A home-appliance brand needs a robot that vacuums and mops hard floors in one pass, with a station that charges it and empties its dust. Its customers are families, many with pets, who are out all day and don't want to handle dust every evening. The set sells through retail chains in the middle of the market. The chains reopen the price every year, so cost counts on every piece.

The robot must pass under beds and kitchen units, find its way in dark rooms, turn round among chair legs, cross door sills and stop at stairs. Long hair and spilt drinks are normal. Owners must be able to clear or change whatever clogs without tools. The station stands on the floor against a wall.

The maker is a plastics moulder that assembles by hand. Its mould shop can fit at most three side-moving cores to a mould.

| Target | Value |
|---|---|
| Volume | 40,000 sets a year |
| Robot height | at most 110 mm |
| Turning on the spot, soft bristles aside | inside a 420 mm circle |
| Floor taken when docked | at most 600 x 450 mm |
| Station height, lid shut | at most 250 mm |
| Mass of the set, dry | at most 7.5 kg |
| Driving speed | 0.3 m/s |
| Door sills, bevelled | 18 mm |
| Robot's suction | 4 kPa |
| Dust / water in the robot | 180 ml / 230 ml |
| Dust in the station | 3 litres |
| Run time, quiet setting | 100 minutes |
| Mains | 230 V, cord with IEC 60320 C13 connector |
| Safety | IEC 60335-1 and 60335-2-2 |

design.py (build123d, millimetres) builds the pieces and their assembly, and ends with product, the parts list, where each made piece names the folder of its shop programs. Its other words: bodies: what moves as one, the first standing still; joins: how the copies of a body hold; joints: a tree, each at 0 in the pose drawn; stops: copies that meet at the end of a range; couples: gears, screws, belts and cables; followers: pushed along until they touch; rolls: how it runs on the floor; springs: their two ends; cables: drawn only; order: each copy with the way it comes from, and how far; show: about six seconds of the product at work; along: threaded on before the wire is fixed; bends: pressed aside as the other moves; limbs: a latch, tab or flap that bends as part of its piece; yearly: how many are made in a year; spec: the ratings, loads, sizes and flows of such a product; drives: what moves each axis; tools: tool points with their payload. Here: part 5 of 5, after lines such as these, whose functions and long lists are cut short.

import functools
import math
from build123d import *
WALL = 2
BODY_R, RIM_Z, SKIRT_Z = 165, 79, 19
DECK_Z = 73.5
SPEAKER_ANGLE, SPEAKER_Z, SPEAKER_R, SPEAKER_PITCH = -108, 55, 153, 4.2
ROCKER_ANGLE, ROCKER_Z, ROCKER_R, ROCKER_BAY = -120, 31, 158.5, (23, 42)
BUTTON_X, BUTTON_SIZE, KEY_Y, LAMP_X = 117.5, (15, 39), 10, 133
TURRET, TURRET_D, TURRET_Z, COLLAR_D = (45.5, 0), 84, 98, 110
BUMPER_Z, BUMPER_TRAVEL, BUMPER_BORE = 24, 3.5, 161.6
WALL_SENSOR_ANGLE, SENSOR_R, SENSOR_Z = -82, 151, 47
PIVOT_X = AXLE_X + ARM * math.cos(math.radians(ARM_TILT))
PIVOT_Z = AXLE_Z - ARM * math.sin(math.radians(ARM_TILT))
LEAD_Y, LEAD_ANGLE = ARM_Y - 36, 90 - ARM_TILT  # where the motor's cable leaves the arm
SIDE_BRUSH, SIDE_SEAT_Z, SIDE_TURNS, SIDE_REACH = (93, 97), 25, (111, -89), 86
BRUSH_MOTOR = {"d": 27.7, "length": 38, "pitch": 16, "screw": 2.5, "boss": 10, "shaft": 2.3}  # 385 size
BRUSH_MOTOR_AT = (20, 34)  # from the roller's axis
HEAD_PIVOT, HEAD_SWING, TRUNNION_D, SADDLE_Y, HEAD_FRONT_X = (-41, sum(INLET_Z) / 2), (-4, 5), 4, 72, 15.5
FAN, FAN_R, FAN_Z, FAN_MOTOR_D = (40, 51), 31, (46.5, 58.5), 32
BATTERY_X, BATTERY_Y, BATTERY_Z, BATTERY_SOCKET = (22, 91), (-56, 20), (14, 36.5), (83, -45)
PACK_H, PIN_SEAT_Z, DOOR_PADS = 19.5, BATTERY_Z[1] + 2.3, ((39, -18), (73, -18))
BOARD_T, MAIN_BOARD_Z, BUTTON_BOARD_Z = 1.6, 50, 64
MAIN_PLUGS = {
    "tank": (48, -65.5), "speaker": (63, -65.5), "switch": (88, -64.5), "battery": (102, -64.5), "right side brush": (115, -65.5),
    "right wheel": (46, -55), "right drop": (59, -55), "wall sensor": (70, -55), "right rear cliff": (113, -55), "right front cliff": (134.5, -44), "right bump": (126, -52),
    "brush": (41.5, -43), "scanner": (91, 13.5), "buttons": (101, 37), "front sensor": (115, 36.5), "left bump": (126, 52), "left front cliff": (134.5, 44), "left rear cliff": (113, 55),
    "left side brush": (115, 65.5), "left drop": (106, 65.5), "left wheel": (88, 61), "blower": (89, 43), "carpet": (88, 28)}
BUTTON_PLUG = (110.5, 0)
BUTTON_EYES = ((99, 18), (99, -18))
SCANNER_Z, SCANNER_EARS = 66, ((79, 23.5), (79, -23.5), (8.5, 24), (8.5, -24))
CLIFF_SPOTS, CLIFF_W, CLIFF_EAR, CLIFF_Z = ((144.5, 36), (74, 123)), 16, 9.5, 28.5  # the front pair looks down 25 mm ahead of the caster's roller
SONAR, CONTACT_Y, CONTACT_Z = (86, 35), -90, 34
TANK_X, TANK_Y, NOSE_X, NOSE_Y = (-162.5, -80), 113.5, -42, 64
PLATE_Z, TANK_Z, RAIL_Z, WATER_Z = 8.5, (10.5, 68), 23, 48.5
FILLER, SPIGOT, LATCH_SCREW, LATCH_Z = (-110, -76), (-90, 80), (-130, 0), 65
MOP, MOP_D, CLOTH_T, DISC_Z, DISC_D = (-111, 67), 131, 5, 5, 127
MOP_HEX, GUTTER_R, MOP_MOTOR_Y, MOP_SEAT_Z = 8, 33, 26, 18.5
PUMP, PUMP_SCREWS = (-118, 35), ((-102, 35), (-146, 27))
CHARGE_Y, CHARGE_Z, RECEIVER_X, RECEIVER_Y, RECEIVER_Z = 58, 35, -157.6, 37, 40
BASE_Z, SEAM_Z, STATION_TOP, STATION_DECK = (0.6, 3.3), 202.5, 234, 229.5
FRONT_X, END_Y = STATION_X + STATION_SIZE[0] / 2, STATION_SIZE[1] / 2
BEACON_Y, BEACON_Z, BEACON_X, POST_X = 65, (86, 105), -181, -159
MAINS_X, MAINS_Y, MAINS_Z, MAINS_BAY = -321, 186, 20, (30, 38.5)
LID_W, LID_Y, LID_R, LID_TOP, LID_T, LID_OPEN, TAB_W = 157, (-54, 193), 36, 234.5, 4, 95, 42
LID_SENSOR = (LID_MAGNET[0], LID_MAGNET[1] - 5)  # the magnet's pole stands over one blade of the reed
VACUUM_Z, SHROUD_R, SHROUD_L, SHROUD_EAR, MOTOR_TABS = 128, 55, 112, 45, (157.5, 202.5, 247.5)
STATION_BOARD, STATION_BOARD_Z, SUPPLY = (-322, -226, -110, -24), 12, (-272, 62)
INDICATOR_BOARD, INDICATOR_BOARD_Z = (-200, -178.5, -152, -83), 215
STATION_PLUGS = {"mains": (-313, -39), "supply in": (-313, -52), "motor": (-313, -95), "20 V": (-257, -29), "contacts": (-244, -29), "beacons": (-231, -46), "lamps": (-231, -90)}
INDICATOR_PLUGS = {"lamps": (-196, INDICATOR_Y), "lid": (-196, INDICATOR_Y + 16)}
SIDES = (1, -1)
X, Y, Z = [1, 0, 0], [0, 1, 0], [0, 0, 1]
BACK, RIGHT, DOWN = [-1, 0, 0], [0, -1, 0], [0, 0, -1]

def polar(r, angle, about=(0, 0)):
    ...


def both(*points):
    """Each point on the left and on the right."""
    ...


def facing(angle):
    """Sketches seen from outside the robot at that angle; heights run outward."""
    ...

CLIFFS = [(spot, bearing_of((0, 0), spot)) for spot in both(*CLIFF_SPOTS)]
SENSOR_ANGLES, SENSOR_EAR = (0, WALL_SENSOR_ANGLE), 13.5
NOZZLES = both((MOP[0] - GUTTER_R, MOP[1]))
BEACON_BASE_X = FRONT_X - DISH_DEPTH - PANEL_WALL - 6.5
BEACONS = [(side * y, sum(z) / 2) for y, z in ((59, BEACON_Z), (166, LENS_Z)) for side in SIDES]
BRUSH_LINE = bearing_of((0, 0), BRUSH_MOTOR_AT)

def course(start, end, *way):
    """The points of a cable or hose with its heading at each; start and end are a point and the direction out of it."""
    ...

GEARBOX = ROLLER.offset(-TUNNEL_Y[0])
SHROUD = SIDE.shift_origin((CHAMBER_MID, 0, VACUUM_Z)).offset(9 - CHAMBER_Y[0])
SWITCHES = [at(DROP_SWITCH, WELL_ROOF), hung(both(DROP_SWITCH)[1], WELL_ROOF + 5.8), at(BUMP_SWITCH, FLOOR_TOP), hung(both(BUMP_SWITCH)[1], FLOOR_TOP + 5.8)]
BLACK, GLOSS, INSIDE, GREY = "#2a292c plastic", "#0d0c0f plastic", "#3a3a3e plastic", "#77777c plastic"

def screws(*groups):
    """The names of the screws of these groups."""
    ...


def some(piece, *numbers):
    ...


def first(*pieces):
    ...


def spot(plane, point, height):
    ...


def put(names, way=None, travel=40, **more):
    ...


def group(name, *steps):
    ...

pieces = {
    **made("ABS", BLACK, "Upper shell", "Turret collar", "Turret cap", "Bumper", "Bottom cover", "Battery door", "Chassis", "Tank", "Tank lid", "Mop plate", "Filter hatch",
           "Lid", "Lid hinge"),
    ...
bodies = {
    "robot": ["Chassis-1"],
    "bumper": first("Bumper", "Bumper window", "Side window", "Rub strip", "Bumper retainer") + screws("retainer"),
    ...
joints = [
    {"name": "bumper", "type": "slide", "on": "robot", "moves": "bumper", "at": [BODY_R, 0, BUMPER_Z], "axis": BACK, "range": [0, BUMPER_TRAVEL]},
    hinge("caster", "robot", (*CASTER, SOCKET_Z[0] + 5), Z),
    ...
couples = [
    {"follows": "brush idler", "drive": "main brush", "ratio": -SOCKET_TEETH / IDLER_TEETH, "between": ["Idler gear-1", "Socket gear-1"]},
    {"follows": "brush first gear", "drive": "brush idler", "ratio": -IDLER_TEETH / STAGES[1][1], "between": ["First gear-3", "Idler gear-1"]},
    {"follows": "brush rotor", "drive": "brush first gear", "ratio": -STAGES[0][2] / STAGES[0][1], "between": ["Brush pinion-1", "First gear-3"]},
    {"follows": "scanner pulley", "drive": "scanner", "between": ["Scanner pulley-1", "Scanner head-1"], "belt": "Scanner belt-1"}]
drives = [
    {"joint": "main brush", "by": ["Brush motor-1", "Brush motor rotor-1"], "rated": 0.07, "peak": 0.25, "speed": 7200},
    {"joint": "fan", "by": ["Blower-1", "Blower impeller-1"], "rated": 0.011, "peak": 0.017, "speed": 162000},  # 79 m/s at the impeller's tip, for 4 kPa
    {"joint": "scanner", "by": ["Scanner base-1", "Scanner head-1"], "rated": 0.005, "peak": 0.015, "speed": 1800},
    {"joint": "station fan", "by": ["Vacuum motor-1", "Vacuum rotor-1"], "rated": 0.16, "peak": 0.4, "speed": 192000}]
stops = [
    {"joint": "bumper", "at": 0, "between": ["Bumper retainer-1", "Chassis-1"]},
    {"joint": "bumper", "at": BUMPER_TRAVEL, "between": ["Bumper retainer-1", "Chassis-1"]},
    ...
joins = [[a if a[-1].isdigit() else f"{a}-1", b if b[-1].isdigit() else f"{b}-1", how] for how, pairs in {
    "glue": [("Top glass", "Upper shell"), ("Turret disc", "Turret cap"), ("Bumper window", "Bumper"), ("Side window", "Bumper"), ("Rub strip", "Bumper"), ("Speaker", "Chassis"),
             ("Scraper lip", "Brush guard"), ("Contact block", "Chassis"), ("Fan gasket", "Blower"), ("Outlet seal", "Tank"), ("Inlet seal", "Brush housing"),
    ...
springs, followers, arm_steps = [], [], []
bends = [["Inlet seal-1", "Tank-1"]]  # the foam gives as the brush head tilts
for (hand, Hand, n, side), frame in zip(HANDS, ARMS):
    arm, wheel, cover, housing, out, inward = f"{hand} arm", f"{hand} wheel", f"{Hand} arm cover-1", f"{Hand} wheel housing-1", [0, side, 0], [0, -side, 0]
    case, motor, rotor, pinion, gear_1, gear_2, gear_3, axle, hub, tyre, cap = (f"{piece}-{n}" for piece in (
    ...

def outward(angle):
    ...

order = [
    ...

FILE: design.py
    group("roller", put("Roller core-1"), put(some("Roller blade", 1, 2) + some("Bristle strip", 1, 2), Y, 160), put("Drive plug-1", RIGHT), put("Idler plug-1", Y), put("Hair felt-1", RIGHT),
          put("Hair felt-2", Y), put("Roller pin-1", Y), put(first("Bearing inner ring", "Bearing outer ring"), Y), put("Bearing cap-1", Y)),
    group("exhaust", put("Exhaust duct-1"), put("Exhaust duct lid-1", Z)),
    group("blower", put(first("Blower", "Blower impeller")), put("Fan gasket-1", Z), put("@exhaust", BACK)),
    group("suction", put("Suction duct-1"), put("Suction duct lid-1", Z)),
    group("carpet sensor", put("Carpet sensor sleeve-1"), put("Carpet sensor-1", DOWN)),
    group("bumper", put("Bumper-1"), put("Bumper window-1", X), put("Side window-1", RIGHT), put("Rub strip-1", X), put("Bumper retainer-1", DOWN), put(screws("retainer"), DOWN)),
    group("top", put("Upper shell-1"), put("Top glass-1", Z), put("Turret collar-1", Z), put("Turret cap-1", Z), put(screws("turret"), DOWN), put("Turret disc-1", Z),
          put(first("Scanner base", "Scanner head", "Scanner pulley", "Scanner belt"), DOWN, 60), put(screws("scanner"), DOWN), put(first("Button", "Light guide"), DOWN), put("Button board-1", DOWN),
          put(screws("button board"), DOWN), put(some("Range sensor", 1, 2), DOWN), put(screws("range"), DOWN)),
    group("left mop drive", put(["Mop gearmotor-1", "Mop spindle-1"]), put("Mop magnet-1", DOWN)),
    group("right mop drive", put(["Mop gearmotor-2", "Mop spindle-2"]), put("Mop magnet-2", DOWN)),
    *(group(f"{name} hose", put(f"{name.title()} hose-1"), put(f"Hose clip-{n}", far, 10), put(f"Hose clip-{n + 3}", near, 10))
      for n, (name, far, near) in enumerate((("suction", Z, RIGHT), ("left", DOWN, RIGHT), ("right", DOWN, Y)), 1)),
    group("pump", put("Pump-1"), put("@left hose", Y), put("@suction hose", Y), put("@right hose", RIGHT)),
    group("filter", put("Filter-1"), put("Filter seal-1", Z)),
    group("hatch", put("Filter hatch-1"), put("Filter seal-2", DOWN)),
    group("mop drive", put("Mop plate-1"), put(some("Lip seal", 1, 2), Z), put("@left mop drive", Z), put("@right mop drive", Z), put(screws("mop motors"), Z), put("@pump", Z),
          put(screws("pump"), Z), put("Bay seal-1", Z, 50)),
    group("tank", put("Tank-1"), put("Inlet flap-1", path=[[-14, 0, 0], [0, 0, 60]]), put("Scoop-1", path=[[5, 0, 0], [0, 0, 60]]), put(["@port flap", *some("Charging plate", 1, 2)], BACK),
          put(some("Dock receiver", 1, 2), path=[[20, 0, 0], [0, 0, -40]]),
          put(first("Contact pads", "Outlet seal"), X), put("Tank lid-1", Z), put("Filler plug-1", Z), put("Tank latch-1", Z), put(screws("latch"), Z), put("@mop drive", DOWN, 50), put(screws("mop plate"), DOWN),
          put("Prefilter-1", Z), put("@filter", Z), put("@hatch", Z)),
    group("panel", put("Front panel-1"), put(first("Left corner lens", "Right corner lens", "Beacon lens", "Suction mouth") + some("Charging contact", 1, 2), X, 50), put(some("Beacon", 1, 2, 3, 4), BACK)),
    group("station shell", put("Station shell-1"), put("Mains inlet-1", Y)),
    group("riser", put("Riser-1"), put("Riser cover-1", BACK), put("Riser seal-1", X)),
    group("vacuum motor", put(first("Vacuum motor", "Vacuum rotor")), put("Motor ring-1", Y), put("Motor buffer-1", RIGHT), put("Motor shroud-1", RIGHT, 120)),
    group("chamber", put("Bag chamber-1"), put("Motor filter-1", Z, 145), put("Bag seal-1", BACK, 20), put("Bag holder-1", BACK, 20), put("Lid gasket-1", Z), put("@riser", X), put("@vacuum motor", RIGHT), put(screws("shroud"), RIGHT, 130)),
    group("left hinge", put("Lid hinge-1"), put("Hinge pin-1", X)),
    group("right hinge", put("Lid hinge-2"), put("Hinge pin-2", X)),
    group("lid", put("Lid-1"), put(["Lid magnet-1", *some("Catch magnet", 1, 2)], DOWN)),
    group("frame", put("Top frame-1"), put("Indicator lens-1", X), put(first("Indicator board", "Lid sensor"), DOWN), put(screws("indicator"), DOWN), put(some("Catch magnet", 3, 4), Z),
          put(["@left hinge", "@right hinge"], DOWN), put(some("Washer", 5, 6, 7, 8), DOWN), put(screws("hinges"), DOWN)),
    # The station's leads are plugged into its board before the hood goes on. Their other ends are plugged on while chamber and frame hang above the shell's rim.
    group("station", put("Station base-1"), put(some("Foot", 1, 2, 3, 4), DOWN), put("@panel", X, 60), put(screws("panel"), BACK, 180), put(first("Station board", "Power supply"), Z),
          put(screws("station board", "supply"), Z), put("Board hood-1", Z, 60), put(screws("hood"), Z, 120), put("@station shell", Z, 200), put(screws("station shell"), Z, 200),
          put("@chamber", Z, 220), put(screws("chamber"), DOWN, 60), put("@frame", Z), put(screws("frame"), Z), put("Dust bag-1", Z, 185), put("@lid", Z)),
    put("Chassis-1"), put("@caster", DOWN), put("Battery socket-1", DOWN),
    put("@brush unit", Z, 70), put(some("Washer", 9, 10, 11), Z), put(screws("brush head"), Z, 80),
    put("@left module", Z, 80), put("@right module", Z, 80), put(first("Left wheel housing", "Right wheel housing"), Z, 60), put(screws("left well", "right well"), DOWN),
    put(some("Wheel spring", 1, 2), Z), *(put([f"Microswitch-{n}", f"Switch lever-{n}"], Z) for n in (1, 2, 3, 4)), put(screws("switches"), Z),
    *(put([f"Side gearmotor-{n}", f"Side gearmotor shaft-{n}"], Z, 50) for n in (1, 2)), put(screws("side motors"), DOWN),
    put(some("Cliff sensor", 1, 2, 3, 4) + ["@carpet sensor", "Contact block-1"], Z), put(screws("cliff"), Z),
    put("Speaker-1", outward(SPEAKER_ANGLE)), put("Power switch-1", outward(ROCKER_ANGLE)),
    put("Fan mount-1", Z), put("@blower", Z, 60), put(screws("exhaust"), DOWN), put("@suction", Z), put(screws("suction"), Z),
    put("@bumper", Z, 70), put(some("Washer", 1, 2, 3, 4), Z, 10), put(screws("guides"), Z, 14), put(first("Left bumper spring", "Right bumper spring"), Z), put(screws("leaves"), Z),
    # The top's four leads have service loops, and are plugged in while it hangs 100 mm up.
    put("Main board-1", Z), put(screws("main board"), Z), put("@top", Z, 100), put(screws("shell"), DOWN, 60),
    put("Battery-1", DOWN), put("Bottom cover-1", DOWN), put(screws("cover"), DOWN), put("@door", DOWN), put(screws("door"), DOWN),
    put("@roller", path=[[0, 6.3, 0], [0, 0, -50]]), put("@guard", DOWN), put("@left brush", DOWN), put("@right brush", DOWN),
    put("@tank", BACK, 130), put("@left pad", DOWN), put("@right pad", DOWN), put("@station", BACK, 60)]

# Supply rails
#   230 V, 3.6 A: C14 inlet, T5A fuse, varistor and X2 capacitor with its bleeder on the station board, then the power supply, and a 16 A relay with a snubber and an inrush limiter to the vacuum motor (earthed frame).
#   20 V, 1.2 A: power supply, station board, and the charging contacts; these carry only 1 mA from 5 V until the station reads the robot's 4.6 kilohm across them. 5 V, 0.4 A from a TPS5430 for beacons, lamps and relay.
#   14.4 V, 5.6 A at full load: battery with its protection board, sprung socket, 8 A fuse and power switch, which cuts every drive.
#     A CN3704 charges it at 0.8 A to 16.8 V from the tank's plates, ahead of the switch and without the processor, so a flat pack wakes on the station.
#   5 V, 3 A from a TPS5430 for scanner and speaker; 3.3 V, 0.8 A from an AMS1117 for the motion processor, gyroscope, encoders and sensors, and from another for the mapping computer with its radio.
# Drivers and inputs on the main board; each lead has the name of its socket
#   wheels: a DRV8870 each, 1.5 A, which also brakes them; their Hall encoders share the lead and go to two timers
#   brush, side brushes: a MOSFET and a diode each, the brush with a shunt; mops and pump likewise, through "tank" and the contact block, whose supply has a 1.5 A resettable fuse and is on only while mopping
#   blower: its own driver, with speed and tacho lines, on a 10 A socket; scanner: 5 V, speed, and serial data to the mapping computer
#   cliff, front, wall and carpet sensors: analogue inputs; bump and drop switches and the buttons: digital inputs; a drop switch stops all motors
# Docking: each of the four beacons has its own driver and code on 38 kHz. The two receivers bring the robot into the overlap of the left and right beams, and the scanner squares it to the station's front.
#   The robot stops when it reads the contacts' voltage, and asks to be emptied by keying its charger, which the station reads on its shunt.
RED, BLACK_WIRE, BROWN, BLUE, EARTH = "#b3261e plastic", GLOSS, "#6b4226 plastic", "#2a62b8 plastic", "#8fae2b plastic"
BATTERY_LEAD = (BATTERY_SOCKET[0], BATTERY_SOCKET[1] - 6.9, PIN_SEAT_Z + 5), RIGHT, (3, 0, 0)
BRUSH_LEAD = spot(GEARBOX, polar(8.7, BRUSH_LINE, BRUSH_MOTOR_AT), -BRUSH_MOTOR["length"] - 2), Y, GEARBOX.y_dir * polar(1.5, BRUSH_LINE)[0] - GEARBOX.x_dir * polar(1.5, BRUSH_LINE)[1]


def plug(name):
    return (*MAIN_PLUGS[name], MAIN_BOARD_Z + BOARD_T), Z, *([(1.98, 0, 0)] if name in ("battery", "switch") else [])


def socket(name, dx=0, dy=0):
    x, y = STATION_PLUGS[name]
    return (x + dx, y + dy, STATION_BOARD_Z + BOARD_T), Z


def indicator_lead(name):
    return (*INDICATOR_PLUGS[name], INDICATOR_BOARD_Z + 4), BACK


def wheel_lead(side):
    (x, z), (dx, dz) = polar(11.5, LEAD_ANGLE, (PIVOT_X, PIVOT_Z)), polar(1, LEAD_ANGLE)
    return (x, side * LEAD_Y, z), (dx, 0, dz), (0, 0.7, 0)


def switch_lead(k):
    return spot(Plane(SWITCHES[k]), (-8.5, -2.5), 2.9), BACK, (0, 2.5, 0)


def cliff_lead(k):
    return (*CLIFFS[k][0], CLIFF_Z + WALL), Z


def range_lead(k):
    return (*polar(SENSOR_R, SENSOR_ANGLES[k]), SENSOR_Z + 12), Z


def pad_lead(k):
    return (TANK_X[1] - 7, CONTACT_Y + 3 * (k - 3), CONTACT_Z), BACK, (0, 0, 0.6)


def mop_lead(side):
    return (MOP[0], side * (MOP[1] + MOP_MOTOR_Y - 12.2), 41), (0, -side, 0)


def plate_lead(side):
    return (-math.sqrt(BODY_R ** 2 - CHARGE_Y ** 2), side * CHARGE_Y, CHARGE_Z), X


def receiver_lead(side):
    return (RECEIVER_X + 6, side * RECEIVER_Y, RECEIVER_Z), X, (0, 2, 0)


def inlet_lead(dx, dz):
    return (MAINS_X + dx, MAINS_Y - 23, MAINS_Z + dz), RIGHT


def motor_lead(k):
    return spot(SHROUD, polar(30.5, MOTOR_TABS[k]), 104), RIGHT


def supply_lead(dx):
    return (SUPPLY[0] + dx, SUPPLY[1] - 43, STATION_BOARD_Z + 18), RIGHT


def beacon_lead(k):
    return (BEACON_BASE_X - 3, *BEACONS[k]), BACK, (0, 1.25, 0)


def wire(d, finish, start, end, *way):
    """A single core, on the body that it lies in."""
    return laid(d, finish, course(start, end, *way))


def pair(d, start, end, *way, arm=None):
    """Supply and return side by side; an end may also give half the step between their terminals."""
    stations = course(start, end, *way)
    across = Vector(*start[2]) if len(start) > 2 else Plane((0, 0, 0), z_dir=stations[0][1]).x_dir * d / 2
    steps = [across]
    for _, heading in stations[1:]:
        across = (across - heading * across.dot(heading)).normalized() * d / 2
        steps.append(across)
    if len(end) > 2:
        steps[-1] = Vector(*end[2]) * math.copysign(1, across.dot(Vector(*end[2])))
    return [laid(d, finish, [(point + s * step, heading) for (point, heading), step in zip(stations, steps)], arm) for s, finish in zip(SIDES, (RED, BLACK_WIRE))]


def laid(d, finish, stations, arm=None):
    body = "station" if stations[-1][0].X < FRONT_X else "robot"
    return {"d": d, "finish": finish, "through": [[arm if arm and not k else body, list(point), list(heading)] for k, (point, heading) in enumerate(stations)]}


cables = [
    *pair(1.4, wheel_lead(1), plug("left wheel"), (58, 80, 58), (73, 67, 68), arm="left arm"),
    *pair(1.4, wheel_lead(-1), plug("right wheel"), (48, -71, 66), arm="right arm"),
    *pair(1.8, BATTERY_LEAD, plug("battery"), (81.5, -81, 53), (93.5, -71, 68.5)),
    *pair(1.5, ((-72, CONTACT_Y, CONTACT_Z), X), plug("tank"), (8, -35.5, 63.5)),
    *pair(1.8, (spot(facing(ROCKER_ANGLE), (0, ROCKER_Z), ROCKER_R - 14), outward(ROCKER_ANGLE + 180), (0, 0, 3)), plug("switch"),
          (-51.5, -99.5, 45.5), (-18.5, -93, 65.5), (18.5, -97, 70), (54.5, -82.5, 68.5), (84, -67, 68)),
    *pair(1.4, ((FAN[0] + FAN_MOTOR_D / 2, FAN[1], 31), X), plug("blower"), (71, 34, 49), (81.5, 38, 68.5)),
    *pair(1, ((*SONAR, 26), Z), plug("carpet"), (82.5, 35, 62)),
    *pair(1.3, BRUSH_LEAD, plug("brush"), (18.5, -28, 61), (31.5, -35, 65.5), arm="brush head"),
    *pair(1.2, ((TURRET[0] + 33, 0, SCANNER_Z - 2), X), plug("scanner"), (93.5, -14, 66), (93.5, -39.5, 61), (102.5, -47, 64), (115.5, -32.5, 57), (110, -4, 59), (95.5, 12, 65)),
    *pair(1, ((*BUTTON_PLUG, BUTTON_BOARD_Z + 4), BACK), plug("buttons"), (100.5, 10, 67.5), (104, 41.5, 69.5), (99, 76, 70), (111, 77, 67), (110.5, 53, 65), (97, 40, 65)),
    *pair(1.1, ((*both(SIDE_BRUSH)[0], SIDE_SEAT_Z + WALL + 35), Z, (1.75, 0, 0)), plug("left side brush"), (103, 81.5, 71.5)),
    *pair(1, switch_lead(0), plug("left drop"), (3, 142, 65), (15, 147, 69), (49.5, 142, 67), (76, 108, 67.5), (99.5, 74, 66.5)),
    *pair(1, switch_lead(2), plug("left bump"), (129, 61.5, 63)),
    *pair(1, cliff_lead(0), plug("left front cliff"), (140.5, 39, 61)),
    *pair(1, cliff_lead(2), plug("left rear cliff"), (82.5, 73.5, 69)),
    *pair(1.1, ((*both(SIDE_BRUSH)[1], SIDE_SEAT_Z + WALL + 35), Z, (1.75, 0, 0)), plug("right side brush"), (103.5, -82, 71.5)),
    *pair(1, switch_lead(1), plug("right drop"), (2.5, -140.5, 65.5), (11.5, -145, 70.5), (40, -142.5, 67), (52.5, -142.5, 65.5), (55, -98.5, 64.5), (58, -64.5, 62.5)),
    *pair(1, switch_lead(3), plug("right bump"), (129, -61.5, 63)),
    *pair(1, cliff_lead(1), plug("right front cliff"), (140.5, -39, 61)),
    *pair(1, cliff_lead(3), plug("right rear cliff"), (93.5, -77.5, 72)),
    *pair(1, range_lead(0), plug("front sensor"), (148, -8, 69.5), (144.5, -37, 62), (132, -40, 66.5), (123, -20, 56), (126.5, 17.5, 61), (118, 35, 61)),
    *pair(1, range_lead(1), plug("wall sensor"),
          (26.5, -143.5, 66), (52.5, -145.5, 59.5), (59.5, -139.5, 61.5), (72, -121.5, 65), (56, -108, 67), (34, -104, 66.5), (37.5, -84.5, 67.5), (64, -62, 68)),
    *pair(1, (spot(facing(SPEAKER_ANGLE), (7.5, SPEAKER_Z), SPEAKER_R + 1.3), outward(SPEAKER_ANGLE + 90)), plug("speaker"), (-34, -149, 65.5), (-50, -128, 69), (32, -99.5, 68.5)),
    *pair(1.1, pad_lead(0), mop_lead(-1), (-103.5, -67, 30)),  # right mop
    wire(1.4, BLACK_WIRE, pad_lead(1), plate_lead(-1), (-103, -81.5, 37)),  # right plate
    *pair(1, pad_lead(2), receiver_lead(-1), (-99.5, -83.5, 34)),  # right receiver
    *pair(1, pad_lead(3), receiver_lead(1), (-105.5, -62.5, 32.5), (-140.5, 20, 24.5)),  # left receiver
    wire(1.4, RED, pad_lead(4), plate_lead(1), (-96.5, -75, 37.5), (-117.5, 17.5, 23.5), (-123.5, 31, 37.5)),  # left plate
    *pair(1.1, pad_lead(5), mop_lead(1), (-100.5, -61.5, 35), (-106, -18, 24), (-105.5, 18, 24), (-106.5, 52.5, 33.5)),  # left mop
    *pair(1.1, pad_lead(6), ((PUMP[0] + 11, PUMP[1], 27), X), (-105, -52, 27.5), (-105.5, 2.5, 20)),  # pump
    wire(2.4, BROWN, inlet_lead(-2, -7), socket("mains", 4), (-322.5, 8, 22), (-310.5, -33, 29.5)),  # live
    wire(2.4, BLUE, inlet_lead(-2, 7), socket("mains", -4), (-321.5, 0.5, 28.5), (-316, -34, 29)),  # neutral
    wire(2.4, EARTH, inlet_lead(2, 0), motor_lead(0),  # earth
          (-332, 106.5, 17.5), (-322.5, 7.5, 44.5), (-339, -70.5, 45), (-328, -136.5, 27), (-300.5, -183, 22.5), (-254.5, -178, 55), (-277.5, -183, 109.5), (-303.5, -169.5, 114.5)),
    wire(2.4, BROWN, motor_lead(2), socket("motor", 4),  # motor live
          (-281.5, -167, 101), (-218.5, -174.5, 83), (-231.5, -151, 43.5), (-260.5, -152, 19.5), (-311, -140, 30), (-309, -112, 32.5), (-311, -98, 27)),
    wire(2.4, BLUE, motor_lead(1), socket("motor", -4),  # motor neutral
          (-295.5, -169, 118.5), (-243, -186.5, 97.5), (-235.5, -170, 40.5), (-279, -167, 6.5), (-313.5, -137.5, 27.5), (-315, -108.5, 33), (-315.5, -97.5, 28)),
    wire(2, BROWN, supply_lead(-12), socket("supply in", 4), (-301, -24, 27), (-308, -48.5, 26.5)),  # supply live
    wire(2, BLUE, supply_lead(-18), socket("supply in", -4), (-316, -48.5, 26.5)),  # supply neutral
    *pair(1.6, supply_lead(15), socket("20 V"), (-257, -26, 21.5)),  # 20 V

    wire(1.6, RED, ((POST_X - 14, CHARGE_Y, CHARGE_Z), BACK), socket("contacts", -2.5), (-236, 11, 33.5)),  # left contact
    wire(1.6, BLACK_WIRE, ((POST_X - 14, -CHARGE_Y, CHARGE_Z), BACK), socket("contacts", 2.5), (-213, -32, 21), (-227.5, -17.5, 23.5), (-240.5, -26, 24.5)),  # right contact
    *pair(1, beacon_lead(0), socket("beacons", dy=1), (-210, 49, 61.5), (-238, 1, 39)),  # left beacon
    *pair(1, beacon_lead(1), socket("beacons", dy=-1), (-232, -118, 38.5)),  # right beacon
    *pair(1, beacon_lead(2), socket("beacons", dy=3), (-237.5, 9, 30.5)),  # left corner beacon
    *pair(1, beacon_lead(3), socket("beacons", dy=-3), (-237, -106.5, 26)),  # right corner beacon
    *pair(1, ((LID_SENSOR[0], LID_SENSOR[1] - 10, STATION_DECK - WALL - 1.5), RIGHT), indicator_lead("lid"), (-192, 60, 219), (-194, -50, 218), (-212, -88, 219)),  # lid
    *pair(1.2, indicator_lead("lamps"), socket("lamps"),  # lamps
          (-212, -110, 202), (-202.5, -146.5, 144), (-212, -169.5, 103.5), (-221.5, -170, 44.5), (-241, -131, 32), (-237, -105, 30.5), (-227.5, -90.5, 27.5)),
]

RUNNING = {"left side brush": 1080, "right side brush": 1080, "left mop": 900, "right mop": 900, "main brush": 2160, "scanner": 1800, "fan": 3600}

product = {
    "name": "Robot vacuum with twin mops and dust station",
    "yearly": 40000,
    "pieces": pieces,
    "bodies": bodies,
    "joins": joins,
    "joints": joints,
    "stops": stops,
    "couples": couples,
    "springs": springs,
    "limbs": [{"name": "button", "of": "Button-1", "box": [[BUTTON_EYES[0][0] + 4, -22, DECK_Z - 4], [BUTTON_X + 9, 22, RIM_Z]], "at": [BUTTON_EYES[0][0] + 4, 0, DECK_Z - 1.5], "axis": Y, "range": [0, 2.3]}],
    "followers": followers,
    "bends": bends,
    "drives": drives,
    "tools": [{"on": "Tank-1", "at": [sum(TANK_X) / 2, 0, WATER_Z], "payload_kg": 0.23}],
    "rolls": {"along": X, "wheels": [["left wheel", "Tyre-1"], ["right wheel", "Tyre-2"]]},
    "cables": cables,
    "order": order,
    "show": [
        {"move": {"roll": 260, "undock": 260, **RUNNING}, "seconds": 2.4, "steady": True},
        {"move": {"bumper": BUMPER_TRAVEL, "caster": 180, "brush head": HEAD_SWING[1]}, "seconds": 0.3},
        {"move": {"bumper": 0, "brush head": 0, "roll": 0, "undock": 0, **{joint: 2 * turn for joint, turn in RUNNING.items()}}, "seconds": 2},
        {"move": {"station fan": 3600}, "seconds": 0.5, "steady": True},
        {"move": {"lid": LID_OPEN}, "seconds": 1}],
    "spec": {"grams": 6700, "size": [531, 407, 234.5], "volts": 230, "watts": 830,
             "flows": [{"of": "water", "bar": 0.2, "in": [*SPIGOT, WATER_Z - 1], "out": [*nozzle, PLATE_Z + 1], "bore": 1} for nozzle in NOZZLES]}}
